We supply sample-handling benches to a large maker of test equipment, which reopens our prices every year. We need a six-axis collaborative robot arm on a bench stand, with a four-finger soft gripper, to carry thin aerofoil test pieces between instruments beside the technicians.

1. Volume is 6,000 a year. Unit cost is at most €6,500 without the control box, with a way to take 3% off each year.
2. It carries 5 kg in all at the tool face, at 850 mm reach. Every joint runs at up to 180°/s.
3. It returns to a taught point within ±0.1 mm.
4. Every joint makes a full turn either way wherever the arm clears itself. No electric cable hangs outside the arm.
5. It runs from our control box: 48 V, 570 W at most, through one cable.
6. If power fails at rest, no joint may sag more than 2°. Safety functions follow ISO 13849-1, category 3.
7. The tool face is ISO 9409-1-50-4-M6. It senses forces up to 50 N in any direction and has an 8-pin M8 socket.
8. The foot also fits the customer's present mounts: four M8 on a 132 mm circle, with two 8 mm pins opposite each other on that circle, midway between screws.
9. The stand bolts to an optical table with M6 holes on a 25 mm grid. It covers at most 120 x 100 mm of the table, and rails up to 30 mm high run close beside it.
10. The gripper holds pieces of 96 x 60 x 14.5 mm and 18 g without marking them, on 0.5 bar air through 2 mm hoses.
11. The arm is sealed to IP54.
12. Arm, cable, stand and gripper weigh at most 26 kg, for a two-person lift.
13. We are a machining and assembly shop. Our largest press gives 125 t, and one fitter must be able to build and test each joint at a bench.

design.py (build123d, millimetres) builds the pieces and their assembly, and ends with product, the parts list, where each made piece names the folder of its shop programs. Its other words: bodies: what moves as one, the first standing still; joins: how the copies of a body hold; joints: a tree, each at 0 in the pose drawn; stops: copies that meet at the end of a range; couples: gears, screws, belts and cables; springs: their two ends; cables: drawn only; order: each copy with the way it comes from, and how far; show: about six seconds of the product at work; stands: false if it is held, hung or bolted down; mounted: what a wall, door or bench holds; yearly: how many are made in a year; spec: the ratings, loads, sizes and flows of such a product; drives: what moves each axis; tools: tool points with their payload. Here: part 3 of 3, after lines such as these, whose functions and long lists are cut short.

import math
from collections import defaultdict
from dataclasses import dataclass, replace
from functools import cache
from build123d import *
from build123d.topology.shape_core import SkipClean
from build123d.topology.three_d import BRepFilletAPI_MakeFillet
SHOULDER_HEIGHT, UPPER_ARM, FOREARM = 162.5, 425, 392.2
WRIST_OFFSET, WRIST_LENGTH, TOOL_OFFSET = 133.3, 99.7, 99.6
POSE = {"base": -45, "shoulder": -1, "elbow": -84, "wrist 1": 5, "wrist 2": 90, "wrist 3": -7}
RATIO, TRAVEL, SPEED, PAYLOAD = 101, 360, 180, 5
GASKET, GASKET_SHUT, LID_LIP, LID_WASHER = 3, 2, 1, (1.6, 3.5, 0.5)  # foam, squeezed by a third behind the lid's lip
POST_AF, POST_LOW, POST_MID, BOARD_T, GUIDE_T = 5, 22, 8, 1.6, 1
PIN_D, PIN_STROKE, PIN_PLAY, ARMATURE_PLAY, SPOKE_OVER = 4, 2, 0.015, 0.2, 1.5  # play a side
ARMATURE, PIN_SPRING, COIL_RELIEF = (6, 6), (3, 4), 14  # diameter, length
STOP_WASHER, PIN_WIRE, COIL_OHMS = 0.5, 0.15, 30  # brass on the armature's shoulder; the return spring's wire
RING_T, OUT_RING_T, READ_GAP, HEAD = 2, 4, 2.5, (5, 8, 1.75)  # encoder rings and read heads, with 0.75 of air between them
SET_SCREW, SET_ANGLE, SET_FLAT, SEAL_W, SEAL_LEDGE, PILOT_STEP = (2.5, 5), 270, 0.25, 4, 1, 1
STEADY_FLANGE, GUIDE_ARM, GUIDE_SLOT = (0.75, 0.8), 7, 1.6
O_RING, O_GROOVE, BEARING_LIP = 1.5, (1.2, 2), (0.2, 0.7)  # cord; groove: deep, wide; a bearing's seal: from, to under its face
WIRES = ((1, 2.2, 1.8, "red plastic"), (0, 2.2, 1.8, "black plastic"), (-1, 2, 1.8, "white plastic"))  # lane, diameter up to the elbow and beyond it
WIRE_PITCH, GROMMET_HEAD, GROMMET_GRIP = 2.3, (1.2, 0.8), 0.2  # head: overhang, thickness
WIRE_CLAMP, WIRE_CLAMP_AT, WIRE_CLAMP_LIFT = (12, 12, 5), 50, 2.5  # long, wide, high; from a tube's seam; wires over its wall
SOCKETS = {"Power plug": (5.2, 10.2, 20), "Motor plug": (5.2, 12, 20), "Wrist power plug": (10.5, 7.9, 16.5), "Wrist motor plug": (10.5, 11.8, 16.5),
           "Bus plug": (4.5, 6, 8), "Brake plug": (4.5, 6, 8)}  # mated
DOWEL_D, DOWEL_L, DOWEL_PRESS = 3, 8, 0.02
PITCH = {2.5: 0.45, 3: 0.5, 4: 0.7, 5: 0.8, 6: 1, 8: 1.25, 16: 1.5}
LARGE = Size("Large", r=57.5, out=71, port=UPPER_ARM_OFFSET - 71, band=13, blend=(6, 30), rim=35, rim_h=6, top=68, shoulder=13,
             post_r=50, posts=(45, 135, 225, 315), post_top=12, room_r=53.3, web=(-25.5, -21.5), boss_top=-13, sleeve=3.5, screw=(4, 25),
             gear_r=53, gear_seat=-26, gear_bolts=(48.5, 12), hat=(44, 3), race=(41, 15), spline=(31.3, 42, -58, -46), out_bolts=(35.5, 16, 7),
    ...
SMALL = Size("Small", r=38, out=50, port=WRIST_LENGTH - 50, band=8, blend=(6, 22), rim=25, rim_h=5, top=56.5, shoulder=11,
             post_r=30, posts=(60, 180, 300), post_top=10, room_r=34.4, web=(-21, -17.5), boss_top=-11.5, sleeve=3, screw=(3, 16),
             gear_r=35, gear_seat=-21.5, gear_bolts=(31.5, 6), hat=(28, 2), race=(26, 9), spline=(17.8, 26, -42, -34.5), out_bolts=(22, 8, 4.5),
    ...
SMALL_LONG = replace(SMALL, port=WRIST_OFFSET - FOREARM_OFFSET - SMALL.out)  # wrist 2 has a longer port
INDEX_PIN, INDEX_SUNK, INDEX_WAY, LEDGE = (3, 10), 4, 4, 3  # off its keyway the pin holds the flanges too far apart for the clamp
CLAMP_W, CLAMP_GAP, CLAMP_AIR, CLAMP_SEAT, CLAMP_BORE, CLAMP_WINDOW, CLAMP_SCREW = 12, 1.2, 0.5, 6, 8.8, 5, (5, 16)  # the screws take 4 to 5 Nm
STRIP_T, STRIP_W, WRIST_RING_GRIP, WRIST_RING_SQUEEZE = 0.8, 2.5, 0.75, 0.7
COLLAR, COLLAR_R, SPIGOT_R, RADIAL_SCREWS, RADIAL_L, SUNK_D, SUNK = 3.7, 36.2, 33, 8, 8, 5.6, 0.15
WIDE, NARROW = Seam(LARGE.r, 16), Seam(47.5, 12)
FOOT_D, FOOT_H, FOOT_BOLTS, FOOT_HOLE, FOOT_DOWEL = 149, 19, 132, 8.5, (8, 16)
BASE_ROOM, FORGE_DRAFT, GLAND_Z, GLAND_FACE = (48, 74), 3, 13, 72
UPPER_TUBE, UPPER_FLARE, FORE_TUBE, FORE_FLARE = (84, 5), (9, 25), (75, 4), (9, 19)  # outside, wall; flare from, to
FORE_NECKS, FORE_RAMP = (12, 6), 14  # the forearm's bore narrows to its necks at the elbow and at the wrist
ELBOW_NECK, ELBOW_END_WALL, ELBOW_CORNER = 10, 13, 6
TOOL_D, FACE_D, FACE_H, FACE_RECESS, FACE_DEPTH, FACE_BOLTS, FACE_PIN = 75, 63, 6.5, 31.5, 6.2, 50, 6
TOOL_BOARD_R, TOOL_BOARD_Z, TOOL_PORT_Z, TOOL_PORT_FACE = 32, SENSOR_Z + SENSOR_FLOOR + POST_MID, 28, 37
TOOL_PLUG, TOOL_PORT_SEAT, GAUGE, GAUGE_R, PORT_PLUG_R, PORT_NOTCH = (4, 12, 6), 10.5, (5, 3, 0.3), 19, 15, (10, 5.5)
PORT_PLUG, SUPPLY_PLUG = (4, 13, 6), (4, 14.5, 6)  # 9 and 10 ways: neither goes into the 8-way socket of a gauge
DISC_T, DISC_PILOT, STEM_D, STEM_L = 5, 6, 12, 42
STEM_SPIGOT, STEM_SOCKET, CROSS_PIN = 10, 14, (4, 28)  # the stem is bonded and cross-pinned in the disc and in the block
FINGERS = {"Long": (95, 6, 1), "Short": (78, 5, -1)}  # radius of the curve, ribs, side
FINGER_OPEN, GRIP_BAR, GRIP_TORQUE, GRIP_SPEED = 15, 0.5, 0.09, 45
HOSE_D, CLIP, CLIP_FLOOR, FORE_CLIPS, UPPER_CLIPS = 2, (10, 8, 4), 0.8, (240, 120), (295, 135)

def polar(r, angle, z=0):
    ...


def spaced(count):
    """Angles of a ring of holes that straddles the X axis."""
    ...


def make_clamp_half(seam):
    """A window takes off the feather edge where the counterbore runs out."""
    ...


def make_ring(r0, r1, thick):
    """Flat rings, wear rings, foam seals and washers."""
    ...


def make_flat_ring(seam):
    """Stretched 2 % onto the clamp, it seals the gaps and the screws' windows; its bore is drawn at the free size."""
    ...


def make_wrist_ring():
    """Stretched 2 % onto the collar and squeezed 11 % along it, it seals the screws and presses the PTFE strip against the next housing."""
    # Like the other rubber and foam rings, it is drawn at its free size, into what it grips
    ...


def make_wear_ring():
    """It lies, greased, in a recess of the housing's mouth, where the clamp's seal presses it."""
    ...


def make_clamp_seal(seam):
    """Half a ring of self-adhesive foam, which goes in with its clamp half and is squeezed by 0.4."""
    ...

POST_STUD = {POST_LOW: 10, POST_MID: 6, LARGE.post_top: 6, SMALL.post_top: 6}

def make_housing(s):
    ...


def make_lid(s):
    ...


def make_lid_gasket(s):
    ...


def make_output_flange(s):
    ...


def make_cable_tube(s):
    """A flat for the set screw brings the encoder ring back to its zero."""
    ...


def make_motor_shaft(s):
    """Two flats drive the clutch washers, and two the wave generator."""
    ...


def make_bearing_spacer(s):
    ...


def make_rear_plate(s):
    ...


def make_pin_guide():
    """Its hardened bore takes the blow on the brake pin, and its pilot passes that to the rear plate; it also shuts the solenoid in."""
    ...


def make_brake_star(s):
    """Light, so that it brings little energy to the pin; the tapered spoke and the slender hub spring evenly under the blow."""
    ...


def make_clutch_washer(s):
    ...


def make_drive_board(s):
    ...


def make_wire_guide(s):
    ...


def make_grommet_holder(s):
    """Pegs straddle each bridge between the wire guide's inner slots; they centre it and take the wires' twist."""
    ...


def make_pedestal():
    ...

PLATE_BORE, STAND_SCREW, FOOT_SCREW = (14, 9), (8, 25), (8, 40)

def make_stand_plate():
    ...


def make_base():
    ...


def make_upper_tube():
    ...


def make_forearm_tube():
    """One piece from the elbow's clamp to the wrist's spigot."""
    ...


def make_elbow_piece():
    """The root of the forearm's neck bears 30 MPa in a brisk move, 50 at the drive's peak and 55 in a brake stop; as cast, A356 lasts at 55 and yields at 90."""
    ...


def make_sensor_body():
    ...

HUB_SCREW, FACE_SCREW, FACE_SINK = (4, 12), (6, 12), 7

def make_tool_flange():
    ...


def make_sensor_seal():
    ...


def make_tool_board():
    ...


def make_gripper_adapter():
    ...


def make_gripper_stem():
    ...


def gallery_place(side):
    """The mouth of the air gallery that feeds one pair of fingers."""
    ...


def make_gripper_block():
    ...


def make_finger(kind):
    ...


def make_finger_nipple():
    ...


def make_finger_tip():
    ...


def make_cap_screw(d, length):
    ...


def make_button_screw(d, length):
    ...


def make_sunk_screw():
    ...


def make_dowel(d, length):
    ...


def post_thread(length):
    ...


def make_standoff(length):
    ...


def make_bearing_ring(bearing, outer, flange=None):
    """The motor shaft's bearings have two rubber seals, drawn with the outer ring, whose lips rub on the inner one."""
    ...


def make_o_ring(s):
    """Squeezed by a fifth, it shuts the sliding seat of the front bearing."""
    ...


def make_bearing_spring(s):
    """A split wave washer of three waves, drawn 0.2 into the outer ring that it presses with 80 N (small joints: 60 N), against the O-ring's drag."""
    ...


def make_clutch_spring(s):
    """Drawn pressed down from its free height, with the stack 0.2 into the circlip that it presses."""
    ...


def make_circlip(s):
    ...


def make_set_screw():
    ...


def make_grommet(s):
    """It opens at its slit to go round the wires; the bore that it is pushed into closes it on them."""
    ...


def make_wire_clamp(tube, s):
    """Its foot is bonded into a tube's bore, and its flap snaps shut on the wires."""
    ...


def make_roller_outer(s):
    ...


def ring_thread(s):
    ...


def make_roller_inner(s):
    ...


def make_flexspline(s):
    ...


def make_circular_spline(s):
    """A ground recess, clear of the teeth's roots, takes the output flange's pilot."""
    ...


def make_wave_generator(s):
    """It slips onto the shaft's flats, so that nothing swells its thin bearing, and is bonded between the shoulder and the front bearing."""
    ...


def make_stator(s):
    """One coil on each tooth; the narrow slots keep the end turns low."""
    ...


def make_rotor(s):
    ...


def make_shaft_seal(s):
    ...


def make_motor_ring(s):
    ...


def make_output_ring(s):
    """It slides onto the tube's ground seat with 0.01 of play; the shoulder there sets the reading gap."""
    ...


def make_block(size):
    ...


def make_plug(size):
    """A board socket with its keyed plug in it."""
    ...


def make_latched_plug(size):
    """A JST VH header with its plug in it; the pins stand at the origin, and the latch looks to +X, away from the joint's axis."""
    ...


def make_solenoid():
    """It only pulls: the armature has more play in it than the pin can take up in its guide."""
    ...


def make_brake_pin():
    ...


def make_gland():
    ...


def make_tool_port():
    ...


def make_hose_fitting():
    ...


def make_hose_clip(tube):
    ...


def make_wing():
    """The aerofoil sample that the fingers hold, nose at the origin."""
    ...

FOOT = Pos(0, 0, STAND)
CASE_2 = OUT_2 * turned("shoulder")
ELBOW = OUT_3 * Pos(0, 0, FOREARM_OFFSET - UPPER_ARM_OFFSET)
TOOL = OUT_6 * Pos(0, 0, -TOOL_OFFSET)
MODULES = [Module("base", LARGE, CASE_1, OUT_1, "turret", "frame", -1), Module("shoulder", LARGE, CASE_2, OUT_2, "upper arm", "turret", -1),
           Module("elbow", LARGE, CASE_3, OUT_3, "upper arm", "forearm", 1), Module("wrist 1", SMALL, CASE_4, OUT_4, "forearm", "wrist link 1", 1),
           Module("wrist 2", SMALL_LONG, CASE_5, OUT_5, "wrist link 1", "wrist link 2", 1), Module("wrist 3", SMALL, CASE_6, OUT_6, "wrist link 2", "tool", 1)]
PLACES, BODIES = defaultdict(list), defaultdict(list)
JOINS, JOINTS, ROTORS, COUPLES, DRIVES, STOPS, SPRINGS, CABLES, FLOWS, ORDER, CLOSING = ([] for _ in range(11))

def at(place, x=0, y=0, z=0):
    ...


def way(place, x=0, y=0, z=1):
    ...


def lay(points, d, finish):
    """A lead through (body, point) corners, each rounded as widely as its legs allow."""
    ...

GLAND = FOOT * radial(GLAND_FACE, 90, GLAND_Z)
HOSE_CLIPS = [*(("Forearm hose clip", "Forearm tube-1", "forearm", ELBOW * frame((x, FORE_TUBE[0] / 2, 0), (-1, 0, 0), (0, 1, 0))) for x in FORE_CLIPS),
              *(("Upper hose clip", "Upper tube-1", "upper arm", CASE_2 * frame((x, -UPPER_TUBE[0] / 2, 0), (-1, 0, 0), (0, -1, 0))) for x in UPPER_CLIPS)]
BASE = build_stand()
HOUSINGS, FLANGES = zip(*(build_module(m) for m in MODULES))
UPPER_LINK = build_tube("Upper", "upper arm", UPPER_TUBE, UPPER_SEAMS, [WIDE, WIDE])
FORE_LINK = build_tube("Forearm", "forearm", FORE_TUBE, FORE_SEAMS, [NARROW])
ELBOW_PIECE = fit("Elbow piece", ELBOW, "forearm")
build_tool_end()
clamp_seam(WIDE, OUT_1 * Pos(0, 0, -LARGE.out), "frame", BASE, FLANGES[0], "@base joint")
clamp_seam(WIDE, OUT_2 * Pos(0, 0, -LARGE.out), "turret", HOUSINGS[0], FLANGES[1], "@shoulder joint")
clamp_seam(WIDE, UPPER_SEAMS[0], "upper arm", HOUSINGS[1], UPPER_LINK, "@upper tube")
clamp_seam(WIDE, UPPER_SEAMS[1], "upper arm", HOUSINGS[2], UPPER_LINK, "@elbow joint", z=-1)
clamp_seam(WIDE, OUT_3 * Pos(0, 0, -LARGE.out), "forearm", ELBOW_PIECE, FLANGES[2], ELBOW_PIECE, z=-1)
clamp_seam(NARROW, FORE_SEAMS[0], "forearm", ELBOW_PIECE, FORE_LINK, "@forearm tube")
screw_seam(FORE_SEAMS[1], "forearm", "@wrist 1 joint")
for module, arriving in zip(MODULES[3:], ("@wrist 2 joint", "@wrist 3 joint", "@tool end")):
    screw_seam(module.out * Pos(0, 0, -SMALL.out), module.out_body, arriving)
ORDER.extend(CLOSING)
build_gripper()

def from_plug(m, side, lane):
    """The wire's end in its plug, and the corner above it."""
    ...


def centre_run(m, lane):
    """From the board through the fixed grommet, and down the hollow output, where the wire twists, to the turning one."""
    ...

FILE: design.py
def row_turn(start, end, z0, z1):
    """Angles and heights along which the row of wires turns over."""
    return [(start + (end - start) * k / 4, z0 + (z1 - z0) * k / 4) for k in range(5)] if start != end else []


def port_run(m, lane, level=0, turn=0):
    """From the board down beside the motor, to the level at which the wire leaves by the side port."""
    s, (points, top) = m.size, from_plug(m, "port", lane)
    run, stations = m.case * Pos((s.plate[2] + s.room_r) / 2, 0, 0), [(0, top), *row_turn(0, turn, s.board_z, s.plate[1] + WIRE_PITCH), (turn, level)]
    return points + [(m.case_body, at(run * Rot(0, 0, a), 0, lane * WIRE_PITCH, z)) for a, z in stations]


def clamp_run(body, clamp, lane, neck=0):
    """From a tube's mouth, over its neck if that stands so far in, and through the clamp."""
    over = [(x, WIRE_CLAMP_LIFT + neck) for x in (-WIRE_CLAMP_AT, -WIRE_CLAMP_AT + FORE_RAMP)] if neck else []
    return [(body, at(clamp, x, lane * WIRE_PITCH, z)) for x, z in (*over, (-WIRE_CLAMP[0], WIRE_CLAMP_LIFT), (WIRE_CLAMP[0], WIRE_CLAMP_LIFT))]


def tool_loop(lane):
    """One turn of slack over the tool board, so that it can be plugged in before the tool end is pushed home."""
    bend, y, plug = 3 * WIRES[0][2] + 0.1, lane * WIRE_PITCH, TOOL_BOARD_Z + BOARD_T + TOOL_PLUG[2]
    low, high, x, back = TOOL_OFFSET + SMALL.face - GROMMET_HEAD[1] - bend, plug + bend, 2 * bend + WIRE_PITCH - y, 2 * (bend + WIRE_PITCH) - y
    return [("tool", at(TOOL, *p)) for p in ((0, y, low), (x, y, low), (x, back, (low + high) / 2), (-x, back, high), (-x, y, high), (0, y, high), (0, y, plug))]


FORE_WAYS = (NARROW.neck - ELBOW_NECK, NARROW.ledge)
for lane, thick, thin, colour in WIRES:
    centre, y = [centre_run(m, lane) for m in MODULES], lane * WIRE_PITCH
    shoulder, elbow = (port_run(m, lane, WIDE.ledge - WIRE_CLAMP_LIFT) + clamp_run("upper arm", clamp, -lane) for m, clamp in zip(MODULES[1:3], PLACES["Upper wire clamp"]))
    rise = [("frame", at(FOOT * Rot(0, 0, a), 0, y, z)) for a, z in row_turn(-90, 0, 2 * GLAND_Z, BASE_ROOM[1])]
    for points in ([("frame", at(GLAND, 0, y, z)) for z in (-8, -GLAND_FACE)] + rise + centre[0][::-1], port_run(MODULES[0], lane, turn=180) + centre[1][::-1],
                   shoulder + [("upper arm", at(CASE_2, UPPER_ARM / 2, 0, WIDE.ledge - 3 * WIRE_CLAMP_LIFT + y))] + elbow[::-1]):
        lay(points, thick, colour)
    near, far = (clamp_run("forearm", clamp, -lane, FORE_TUBE[0] / 2 - FORE_TUBE[1] - r) for clamp, r in zip(PLACES["Forearm wire clamp"], FORE_WAYS))
    for points in (centre[2] + [("forearm", at(ELBOW, 0, y, FORE_WAYS[0] - WIRE_CLAMP_LIFT))] + near + (port_run(MODULES[3], lane, FORE_WAYS[1] - WIRE_CLAMP_LIFT) + far)[::-1],
                   centre[3] + port_run(MODULES[4], lane, turn=180)[::-1], centre[4] + port_run(MODULES[5], lane, turn=180)[::-1], centre[5] + tool_loop(lane)):
        lay(points, thin, colour)
CABLES.append({"d": 8, "finish": "black rubber", "through": [["frame", at(GLAND, z=-8), [0, 1, 0]], ["frame", at(GLAND, z=27), [0, 1, 0]],
                                                            ["frame", [-50, 138, 44], [-1, 0.05, -0.45]], ["frame", [-160, 130, 4], [-1, 0, -0.2]]]})

# Two air hoses, one for each pair of fingers: a loop at the wrist, clips on both tubes, a sag at the elbow, and down behind the base.
# A bow behind the elbow gives them the slack that the arm needs to stretch out
# They are dressed for the work at the table, and come out of their clips for whole turns of a joint; their valves stand by the control box
for side in (-1, 1):
    mouth, beside = TOOL * gallery_place(side), side * HOSE_D / 2
    clips = [[body, at(place, 0, beside, CLIP_FLOOR + HOSE_D / 2), way(place, 1, 0, 0)] for _, _, body, place in HOSE_CLIPS]
    free = lambda body, x, y, z, *heading: [body, [x, y, z + beside], list(heading)]
    CABLES.append({"d": HOSE_D, "finish": "#2b2b2d plastic", "through": [
        ["tool", at(mouth), way(mouth)], free("tool", -140, -445, 490, 0.4, -0.5, 1), free("wrist link 1", -115, -375, 542, -0.3, 1, 0.3),
        free("wrist link 1", -205, -305, 555, -1, 0.3, 0), free("forearm", -235, -245, 562, 1, 1, 0.2),
        *clips[:2], free("forearm", -27, -30, 575, 1, 0.9, -0.1), free("upper arm", 70, 35, 570, 1, -0.3, -0.3), *clips[2:],
        free("upper arm", 150, -38, 280, 0.1, 0.35, -1), free("turret", 55, 60, 190, -1, 0.6, -0.9), free("frame", -125, 120, HOSE_D, -1, 0, -0.1)]})


def copies(piece, shape):
    return [place * shape for place in PLACES[piece]]


if __name__ == "__main__":
    assembly = Compound(children=[
        *copies("Pedestal", make_pedestal()),  # Pedestal
        *copies("Stand plate", make_stand_plate()),  # Stand plate
        *copies("Base", make_base()),  # Base
        *copies("Upper tube", make_upper_tube()),  # Upper tube

        *copies("Elbow piece", make_elbow_piece()),  # Elbow piece
        *copies("Forearm tube", make_forearm_tube()),  # Forearm tube
        *copies("Wrist 2 housing", make_housing(SMALL_LONG)),  # Wrist 2 housing
        *copies("Large housing", make_housing(LARGE)),  # Large housing
        *copies("Large lid", make_lid(LARGE)),  # Large lid
        *copies("Large lid gasket", make_lid_gasket(LARGE)),  # Large lid gasket
        *copies("Large output flange", make_output_flange(LARGE)),  # Large output flange
        *copies("Large cable tube", make_cable_tube(LARGE)),  # Large cable tube
        *copies("Large motor shaft", make_motor_shaft(LARGE)),  # Large motor shaft
        *copies("Large rear plate", make_rear_plate(LARGE)),  # Large rear plate
        *copies("Large brake star", make_brake_star(LARGE)),  # Large brake star
        *copies("Large clutch washer", make_clutch_washer(LARGE)),  # Large clutch washer
        *copies("Large drive board", make_drive_board(LARGE)),  # Large drive board
        *copies("Large wire guide", make_wire_guide(LARGE)),  # Large wire guide
        *copies("Large flexspline", make_flexspline(LARGE)),  # Large flexspline
        *copies("Large circular spline", make_circular_spline(LARGE)),  # Large circular spline
        *copies("Large wave generator", make_wave_generator(LARGE)),  # Large wave generator
        *copies("Large stator", make_stator(LARGE)),  # Large stator
        *copies("Large rotor", make_rotor(LARGE)),  # Large rotor
        *copies("Large shaft seal", make_shaft_seal(LARGE)),  # Large shaft seal
        *copies("Large bearing spring", make_bearing_spring(LARGE)),  # Large bearing spring
        *copies("Large clutch spring", make_clutch_spring(LARGE)),  # Large clutch spring
        *copies("Large roller bearing outer ring", make_roller_outer(LARGE)),  # Large roller bearing outer ring
        *copies("Large roller bearing inner ring", make_roller_inner(LARGE)),  # Large roller bearing inner ring
        *copies("Large ball bearing inner ring", make_bearing_ring(LARGE.bearing, False)),  # Large ball bearing inner ring
        *copies("Large ball bearing outer ring", make_bearing_ring(LARGE.bearing, True)),  # Large ball bearing outer ring
        *copies("Large steady bearing inner ring", make_bearing_ring(LARGE.steady, False)),  # Large steady bearing inner ring
        *copies("Large steady bearing outer ring", make_bearing_ring(LARGE.steady, True, STEADY_FLANGE)),  # Large steady bearing outer ring
        *copies("Large motor encoder ring", make_motor_ring(LARGE)),  # Large motor encoder ring
        *copies("Large output encoder ring", make_output_ring(LARGE)),  # Large output encoder ring
        *copies("Large bearing spacer", make_bearing_spacer(LARGE)),  # Large bearing spacer
        *copies("Large circlip", make_circlip(LARGE)),  # Large circlip
        *copies("Large bearing O-ring", make_o_ring(LARGE)),  # Large bearing O-ring
        *copies("Large grommet", make_grommet(LARGE)),  # Large grommet
        *copies("Large grommet holder", make_grommet_holder(LARGE)),  # Large grommet holder
        *copies("Large gear screw", make_cap_screw(*LARGE.screw)),  # Large gear screw
        *copies("Small housing", make_housing(SMALL)),  # Small housing
        *copies("Small lid", make_lid(SMALL)),  # Small lid
        *copies("Small lid gasket", make_lid_gasket(SMALL)),  # Small lid gasket
        *copies("Small output flange", make_output_flange(SMALL)),  # Small output flange
        *copies("Small cable tube", make_cable_tube(SMALL)),  # Small cable tube
        *copies("Small motor shaft", make_motor_shaft(SMALL)),  # Small motor shaft
        *copies("Small rear plate", make_rear_plate(SMALL)),  # Small rear plate
        *copies("Small brake star", make_brake_star(SMALL)),  # Small brake star
        *copies("Small clutch washer", make_clutch_washer(SMALL)),  # Small clutch washer
        *copies("Small drive board", make_drive_board(SMALL)),  # Small drive board
        *copies("Small wire guide", make_wire_guide(SMALL)),  # Small wire guide
        *copies("Small flexspline", make_flexspline(SMALL)),  # Small flexspline
        *copies("Small circular spline", make_circular_spline(SMALL)),  # Small circular spline
        *copies("Small wave generator", make_wave_generator(SMALL)),  # Small wave generator
        *copies("Small stator", make_stator(SMALL)),  # Small stator
        *copies("Small rotor", make_rotor(SMALL)),  # Small rotor
        *copies("Small shaft seal", make_shaft_seal(SMALL)),  # Small shaft seal
        *copies("Small bearing spring", make_bearing_spring(SMALL)),  # Small bearing spring
        *copies("Small clutch spring", make_clutch_spring(SMALL)),  # Small clutch spring
        *copies("Small roller bearing outer ring", make_roller_outer(SMALL)),  # Small roller bearing outer ring
        *copies("Small roller bearing inner ring", make_roller_inner(SMALL)),  # Small roller bearing inner ring
        *copies("Small ball bearing inner ring", make_bearing_ring(SMALL.bearing, False)),  # Small ball bearing inner ring
        *copies("Small ball bearing outer ring", make_bearing_ring(SMALL.bearing, True)),  # Small ball bearing outer ring
        *copies("Small steady bearing inner ring", make_bearing_ring(SMALL.steady, False)),  # Small steady bearing inner ring
        *copies("Small steady bearing outer ring", make_bearing_ring(SMALL.steady, True, STEADY_FLANGE)),  # Small steady bearing outer ring
        *copies("Small motor encoder ring", make_motor_ring(SMALL)),  # Small motor encoder ring
        *copies("Small output encoder ring", make_output_ring(SMALL)),  # Small output encoder ring
        *copies("Small bearing spacer", make_bearing_spacer(SMALL)),  # Small bearing spacer
        *copies("Small circlip", make_circlip(SMALL)),  # Small circlip
        *copies("Small bearing O-ring", make_o_ring(SMALL)),  # Small bearing O-ring
        *copies("Small grommet", make_grommet(SMALL)),  # Small grommet
        *copies("Small grommet holder", make_grommet_holder(SMALL)),  # Small grommet holder
        *copies("Small gear screw", make_cap_screw(*SMALL.screw)),  # Small gear screw
        *copies("Wide clamp half", make_clamp_half(WIDE)),  # Wide clamp half
        *copies("Wide clamp seal", make_clamp_seal(WIDE)),  # Wide clamp seal
        *copies("Wide flat ring", make_flat_ring(WIDE)),  # Wide flat ring
        *copies("Narrow clamp half", make_clamp_half(NARROW)),  # Narrow clamp half
        *copies("Narrow clamp seal", make_clamp_seal(NARROW)),  # Narrow clamp seal
        *copies("Narrow flat ring", make_flat_ring(NARROW)),  # Narrow flat ring
        *copies("Wrist flat ring", make_wrist_ring()),  # Wrist flat ring
        *copies("Wear ring", make_wear_ring()),  # Wear ring
        *copies("Wear strip", make_ring(COLLAR_R, COLLAR_R + STRIP_T, STRIP_W)),  # Wear strip
        *copies("Lid washer", make_ring(*LID_WASHER)),  # Lid washer
        *copies("Set screw", make_set_screw()),  # Set screw
        *copies("Sensor body", make_sensor_body()),  # Sensor body
        *copies("Sensor seal", make_sensor_seal()),  # Sensor seal
        *copies("Tool flange", make_tool_flange()),  # Tool flange
        *copies("Tool board", make_tool_board()),  # Tool board
        *copies("Tool port", make_tool_port()),  # Tool port
        *copies("Gripper adapter", make_gripper_adapter()),  # Gripper adapter
        *copies("Gripper stem", make_gripper_stem()),  # Gripper stem
        *copies("Gripper block", make_gripper_block()),  # Gripper block
        *copies("Finger nipple", make_finger_nipple()),  # Finger nipple
        *copies("Finger tip", make_finger_tip()),  # Finger tip
        *copies("Brake pin", make_brake_pin()),  # Brake pin
        *copies("Brake pin guide", make_pin_guide()),  # Brake pin guide
        *copies("Pin guide screw", make_sunk_screw()),  # Pin guide screw
        *copies("Upper wire clamp", make_wire_clamp(UPPER_TUBE, LARGE)),  # Upper wire clamp
        *copies("Forearm wire clamp", make_wire_clamp(FORE_TUBE, SMALL)),  # Forearm wire clamp
        *copies("Hose fitting", make_hose_fitting()),  # Hose fitting
        *copies("Forearm hose clip", make_hose_clip(FORE_TUBE)),  # Forearm hose clip
        *copies("Upper hose clip", make_hose_clip(UPPER_TUBE)),  # Upper hose clip
        *copies("Wing sample", make_wing()),  # Wing sample
        *copies("Long finger", make_finger("Long")),  # Long finger
        *copies("Short finger", make_finger("Short")),  # Short finger
        *copies("Brake solenoid", make_solenoid()),  # Brake solenoid
        *copies("Brake pin spring", make_ring(PIN_SPRING[0] / 2 - PIN_WIRE, PIN_SPRING[0] / 2, PIN_SPRING[1])),  # Brake pin spring
        *copies("Brake pin washer", make_ring((PIN_D - DOWEL_PRESS) / 2, ARMATURE[0] / 2, STOP_WASHER)),  # Brake pin washer
        *copies("Encoder read head", make_block(HEAD)),  # Encoder read head
        *copies("Strain gauge", make_block(GAUGE)),  # Strain gauge
        *copies("Tool plug", make_plug(TOOL_PLUG)),  # Tool plug
        *copies("Tool port plug", make_plug(PORT_PLUG)),  # Tool port plug
        *copies("Tool supply plug", make_plug(SUPPLY_PLUG)),  # Tool supply plug
        *copies("Cable gland", make_gland()),  # Cable gland
        *copies("Power plug", make_plug(SOCKETS["Power plug"])),  # Power plug
        *copies("Bus plug", make_plug(SOCKETS["Bus plug"])),  # Bus plug
        *copies("Motor plug", make_plug(SOCKETS["Motor plug"])),  # Motor plug
        *copies("Wrist power plug", make_latched_plug(SOCKETS["Wrist power plug"])),  # Wrist power plug
        *copies("Wrist motor plug", make_latched_plug(SOCKETS["Wrist motor plug"])),  # Wrist motor plug
        *copies("Brake plug", make_plug(SOCKETS["Brake plug"])),  # Brake plug
        *copies("Standoff 22", make_standoff(POST_LOW)),  # Standoff 22
        *copies("Standoff 8", make_standoff(POST_MID)),  # Standoff 8
        *copies("Standoff 10", make_standoff(SMALL.post_top)),  # Standoff 10
        *copies("Standoff 12", make_standoff(LARGE.post_top)),  # Standoff 12
        *copies("Clamp screw", make_cap_screw(*CLAMP_SCREW)),  # Clamp screw
        *copies("Stand screw", make_cap_screw(*STAND_SCREW)),  # Stand screw
        *copies("Foot screw", make_cap_screw(*FOOT_SCREW)),  # Foot screw
        *copies("Hub screw", make_cap_screw(*HUB_SCREW)),  # Hub screw
        *copies("Face screw", make_button_screw(*FACE_SCREW)),  # Face screw
        *copies("Screw M3x12", make_button_screw(3, 12)),  # Screw M3x12
        *copies("Screw M3x6", make_button_screw(3, 6)),  # Screw M3x6
        *copies("Wrist screw", make_sunk_screw()),  # Wrist screw
        *copies("Dowel 3", make_dowel(DOWEL_D, DOWEL_L)),  # Dowel 3
        *copies("Index pin", make_dowel(*INDEX_PIN)),  # Index pin
        *copies("Dowel 4", make_dowel(*CROSS_PIN)),  # Dowel 4
        *copies("Dowel 6", make_dowel(FACE_PIN, 2 * DISC_T)),  # Dowel 6
        *copies("Dowel 8", make_dowel(*FOOT_DOWEL)),  # Dowel 8
    ])

# ================================================================ pieces
GREY, BLUE, BRIGHT, PALE = "#5b5c5f paint", "#7ea4cb plastic", "aluminium", "#cfcec8 plastic"
ALU = "aluminium 6061-T6"
PIECES = {}


def made(name, material, finish):
    PIECES[name] = {"folder": name.lower().replace(" ", "_"), "material": material, "finish": finish}


def bought(name, what, finish=None, grams=None, **more):
    PIECES[name] = {"bought": what, **({"finish": finish} if finish else {}), **({"grams": grams} if grams else {}), **more}


def thread(male, d, start, end, pitch=None):
    return {"male": male, "d": d, "pitch": pitch or PITCH[d], "from": list(start), "to": list(end)}


for s, gear, motor, grams in ((LARGE, "size 25", "85x20 48 V 430 W 1.43 Nm", (110, 400, 270, 220, 165, 370, 155)),
                              (SMALL, "size 14", "50x08 48 V 200 W 0.3 Nm", (38, 112, 90, 62, 22, 85, 26))):
    n = s.name
    made(f"{n} housing", "aluminium A380", GREY)
    made(f"{n} lid", "PC-ABS", BLUE)
    made(f"{n} lid gasket", "foam", "black rubber")
    for piece in ("output flange", "rear plate"):
        made(f"{n} {piece}", ALU, BRIGHT)
    made(f"{n} motor shaft", "alloy steel 42CrMo4", "steel")
    made(f"{n} brake star", "spring steel", "blackened steel")  # C75S strip, hardened and tempered to 47 HRC
    made(f"{n} grommet holder", "PC-ABS", "black plastic")
    for piece in ("wire guide", "cable tube", "bearing spacer"):
        made(f"{n} {piece}", "stainless steel 304", "stainless steel")
    made(f"{n} clutch washer", "phosphor bronze", "bronze")
    made(f"{n} drive board", "FR4", "green plastic")
    for piece, g in zip(("flexspline", "roller bearing outer ring", "roller bearing inner ring", "circular spline", "wave generator"), grams):
        bought(f"{n} {piece}", f"strain wave reducer {gear}, 100:1, hat type with crossed rollers", "steel", g)
    PIECES[f"{n} roller bearing inner ring"]["threads"] = [
        thread(False, s.screw[0], polar(s.out_bolts[0], a, s.spline[3]), polar(s.out_bolts[0], a, s.spline[3] + ring_thread(s))) for a in spaced(s.out_bolts[1])]
    bought(f"{n} stator", f"frameless servo motor {motor}", "copper", grams[5])
    bought(f"{n} rotor", f"frameless servo motor {motor}", "steel", grams[6])
    for piece in ("inner", "outer"):
        bought(f"{n} ball bearing {piece} ring", "sealed ball bearing %s-2RS %gx%gx%g, contact seals" % s.bearing, "steel", material="bearing steel 100Cr6")
        bought(f"{n} steady bearing {piece} ring", "flanged ball bearing %s %gx%gx%g" % s.steady, "steel", material="bearing steel 100Cr6")
    bought(f"{n} shaft seal", f"radial shaft seal {s.seal[0]}x{s.seal[1]}x{SEAL_W} NBR", "black rubber", material="rubber NBR")
    bought(f"{n} bearing spring", "wave spring washer for a %g bore, strip %gx%g, free height %g" % (s.bearing[2], *s.preload), "blackened steel",
           material="spring steel", flexible=True)
    bought(f"{n} clutch spring", "disc spring %gx%gx%g, free height %g" % s.discs[:4], "blackened steel", material="spring steel", flexible=True)
    bought(f"{n} circlip", f"circlip DIN 471 {s.shaft[4]}x{s.clip[1]}", "blackened steel", material="spring steel", flexible=True)
    bought(f"{n} bearing O-ring", f"ORING {s.o_ring_bore}x{O_RING}", material="rubber NBR")
    bought(f"{n} grommet", f"slit cable grommet for a {s.tube[1]} bore, three holes of {s.grommet[1]}", "black rubber", material="rubber NBR")
    bought(f"{n} motor encoder ring", f"magnetic encoder ring, bore {s.shaft[4]}", "blackened steel", material="stainless steel 430")
    bought(f"{n} output encoder ring", f"absolute magnetic encoder ring, bore {s.steady[1]}", "blackened steel", material="stainless steel 430",
           threads=[thread(False, SET_SCREW[0], *((r, 0, OUT_RING_T / 2) for r in (s.ring_r, s.steady[1] / 2)))])
    bought(f"{n} gear screw", "ISO4762 M%dx%d" % s.screw)
made("Wrist 2 housing", "aluminium A380", GREY)
made("Elbow piece", "aluminium A356", GREY)
made("Brake pin guide", "sintered steel", "blackened steel")
for piece in ("Base", "Upper tube", "Forearm tube", "Wide clamp half", "Narrow clamp half", "Tool flange", "Gripper adapter"):
    made(piece, ALU, BRIGHT)
made("Gripper stem", "steel C45", "zinc steel")
made("Sensor body", "aluminium 7075-T6", BRIGHT)
made("Stand plate", ALU, "#232426 paint")
made("Pedestal", "aluminium 6063-T6", "#17181a paint")
for piece in ("Wide flat ring", "Narrow flat ring", "Wrist flat ring"):
    made(piece, "rubber NBR", "black rubber")
for piece in ("Wide clamp seal", "Narrow clamp seal"):
    made(piece, "foam", "dark grey plastic")
for kind in FINGERS:
    made(f"{kind} finger", "rubber CR", "black rubber")
made("Wear ring", "PTFE", "white plastic")
made("Sensor seal", "foam", "light grey plastic")
made("Tool board", "FR4", "green plastic")
made("Gripper block", "acrylic", PALE)
made("Finger nipple", "PC", PALE)
made("Finger tip", "ABS", "#9d9c98 plastic")

for piece, size in (("Clamp screw", CLAMP_SCREW), ("Stand screw", STAND_SCREW), ("Foot screw", FOOT_SCREW), ("Hub screw", HUB_SCREW)):
    bought(piece, "ISO4762 M%dx%d" % size)
for piece, size in (("Screw M3x12", (3, 12)), ("Screw M3x6", (3, 6)), ("Face screw", FACE_SCREW)):
    bought(piece, "ISO7380 M%dx%d" % size, "stainless steel")
for d, length in ((DOWEL_D, DOWEL_L), CROSS_PIN, (FACE_PIN, 2 * DISC_T), FOOT_DOWEL):
    bought(f"Dowel {d}", f"ISO2338 {d}x{length}")
bought("Index pin", "ISO2338 %dx%d" % INDEX_PIN)
bought("Set screw", "ISO4026 M%gx%d" % SET_SCREW)
bought("Lid washer", "NYLON M3")
for piece in ("Wrist screw", "Pin guide screw"):
    bought(piece, "countersunk Torx screw ISO 14581 M3x8", "steel", 0.5, threads=[thread(True, 3, (0, 0, 1.5 - SUNK_D / 2), (0, 0, -RADIAL_L))])
for length, stud in POST_STUD.items():
    bought(f"Standoff {length}", f"hex spacer M3 male-female, {length} long", "zinc steel", material="free-cutting steel 11SMnPb30",
           threads=[thread(True, 3, (0, 0, 0), (0, 0, -stud)), thread(False, 3, (0, 0, length), (0, 0, length - post_thread(length)))])
SOLENOID = f"tubular pull solenoid 12 V {COIL_OHMS} ohm, 0.5 W held and 4.8 W pulsed, 10 across, with hardened 4 mm pin, brass stop washer and return spring"
bought("Brake solenoid", SOLENOID, "zinc steel", 3)
bought("Brake pin", SOLENOID, "steel", 1.5)
bought("Brake pin spring", SOLENOID, "steel", 0.02)
bought("Brake pin washer", SOLENOID, "brass", 0.07)
bought("Encoder read head", "magnetic encoder read head 3.3 V", "black plastic", 0.3)
bought("Power plug", "XT30 board connector with plug, 15 A", "yellow plastic", 2)
bought("Bus plug", "JST PH 2-way connector with plug, bus", "white plastic", 0.4)
bought("Motor plug", "MR30 3-way board connector with plug, 15 A", "orange plastic", 2)
bought("Wrist power plug", "JST VH 2-way connector with plug, 10 A", "white plastic", 1.2)
bought("Wrist motor plug", "JST VH 3-way connector with plug, 10 A", "white plastic", 1.8)
bought("Brake plug", "JST PH 2-way connector with plug, brake", "white plastic", 0.4)
bought("Tool plug", "PicoBlade 8-way connector with plug", "white plastic", 0.5)
bought("Tool port plug", "PicoBlade 9-way connector with plug", "white plastic", 0.55)
bought("Tool supply plug", "PicoBlade 10-way connector with plug", "white plastic", 0.6)
bought("Wear strip", f"PTFE guide tape {STRIP_W} x {STRIP_T}", "white plastic", material="PTFE", flexible=True)
bought("Strain gauge", "foil strain gauge, full-bridge shear rosette 1 kOhm", "orange plastic", 0.05)
bought("Tool port", "M8 8-pin panel connector with its O-ring", "nickel", 5, threads=[thread(True, 8, (0, 0, 0), (0, 0, -5), 1)])
bought("Cable gland", "GLAND M16", "black plastic")
bought("Hose fitting", f"push-in cartridge for a {HOSE_D} hose", "nickel", 5)
for piece, tube in (("Forearm hose clip", FORE_TUBE), ("Upper hose clip", UPPER_TUBE)):
    bought(piece, f"self-adhesive hose clip for a {tube[0]} tube", "clear", material="PA6")
for piece, tube in (("Forearm wire clamp", FORE_TUBE), ("Upper wire clamp", UPPER_TUBE)):
    bought(piece, f"bond-on flat cable clamp for a {tube[0] - 2 * tube[1]} bore", "black plastic", material="PA6")
bought("Wing sample", "aerofoil test piece", "#b9b8bc plastic", 18.3, prop=True)

OPEN, SHUT = ({f"{kind.lower()} finger {k}": angle for kind in FINGERS for k in (1, 2)} for angle in (FINGER_OPEN, 0))
AT_TABLE = {"shoulder": 25, "elbow": 17, "wrist 1": 42, "wrist 2": 0}

product = {
    "name": "Six-axis collaborative arm with soft gripper",
    "yearly": 6000,
    "pieces": PIECES,
    "bodies": dict(BODIES),
    "joins": JOINS,
    "joints": JOINTS + ROTORS,
    "couples": COUPLES,
    "drives": DRIVES,
    "stops": STOPS,
    "springs": SPRINGS,
    "tools": [{"on": "Tool flange-1", "at": at(TOOL), "payload_kg": PAYLOAD}],
    # 48 V, 12 A at most, from the control box through the 8 mm cable and its gland. Mains, fuse, earth and the braking resistor are in that box.
    # Its two-channel stop button slows the arm, then cuts this rail and puts the resistor across the arm's side of it, so that no motor can hold it up.
    # Below 37 V each drive board's converter locks out, which takes the power from its gate drivers and its brake without any program.
    # Each controller also measures the rail, and shuts its bridge and drops its brake above 56 V or when the bus is silent; a suppressor clips what is left.
    # The red and black pair (1.5 mm2, 1 mm2 beyond the elbow) and the white RS-485 pair run from board to board, J1/J3 to J2/J4, and end on the tool board's J1.
    # An SM712 suppressor array stands beside every socket of that bus.
    # Each drive board steps the 48 V down to 12 V (gate drivers, brake; 0.5 A in all while the brake pulls), and that to a 3.3 V, 0.15 A rail for each of its two channels, all by switching.
    # Two channels check torque, speed and position (category 3). U1 runs the motor, and reads the shunts and the motor encoder; U10 reads the shunts through
    # its own resistors and amplifiers, and the output encoder. Each has its own bus port, and they compare values. Either stops the joint alone:
    # U1 by its gate signals and Q7, U10 by Q8, which takes the 12 V from the gate drivers and the brake. U1 reads that rail back to test Q8.
    # Motor: bridge Q1-Q6, plug J5, blue, green and yellow leads; 11 A, 15 A peak on the large joints (10 Nm/A), 4 A, 7 A peak on the small (4 Nm/A).
    # Brake solenoid: Q8 and the logic-level Q7 in series, plug J6, grey lead; it pulls with 0.4 A for 50 ms and is then held at a third; without power its spring sets the pin into the star.
    # Encoders: both read heads are soldered to the board.
    "cables": CABLES,
    "order": ORDER,
    "show": [{"move": {"base": 35, **AT_TABLE, "wrist 3": 40}, "seconds": 1.2},
             {"move": OPEN, "seconds": 0.5},
             {"move": SHUT, "seconds": 0.5},
             {"move": {"base": 0, "shoulder": -15, "elbow": -10, "wrist 1": 20, "wrist 2": -50, "wrist 3": 100}, "seconds": 1.4},
             {"move": {"base": -45, **AT_TABLE, "wrist 3": -40}, "seconds": 1.5},
             {"move": OPEN, "seconds": 0.5},
             {"move": SHUT, "seconds": 0.5},
             {"move": dict.fromkeys(POSE, 0), "seconds": 1.2}],
    "stands": False,
    "mounted": ["Pedestal-1"],
    "spec": {"grams": 20600 + 2100 + 600, "volts": 48, "watts": 570, "ip": 54, "flows": FLOWS, "mates": [["Tool flange-1", "PCD 50"], ["Base-1", "PCD 132"]],
             "loads": [{"on": "Tool flange-1", "newtons": round(9.81 * PAYLOAD), "way": [0, 0, -1], "at": at(TOOL)}]},
}
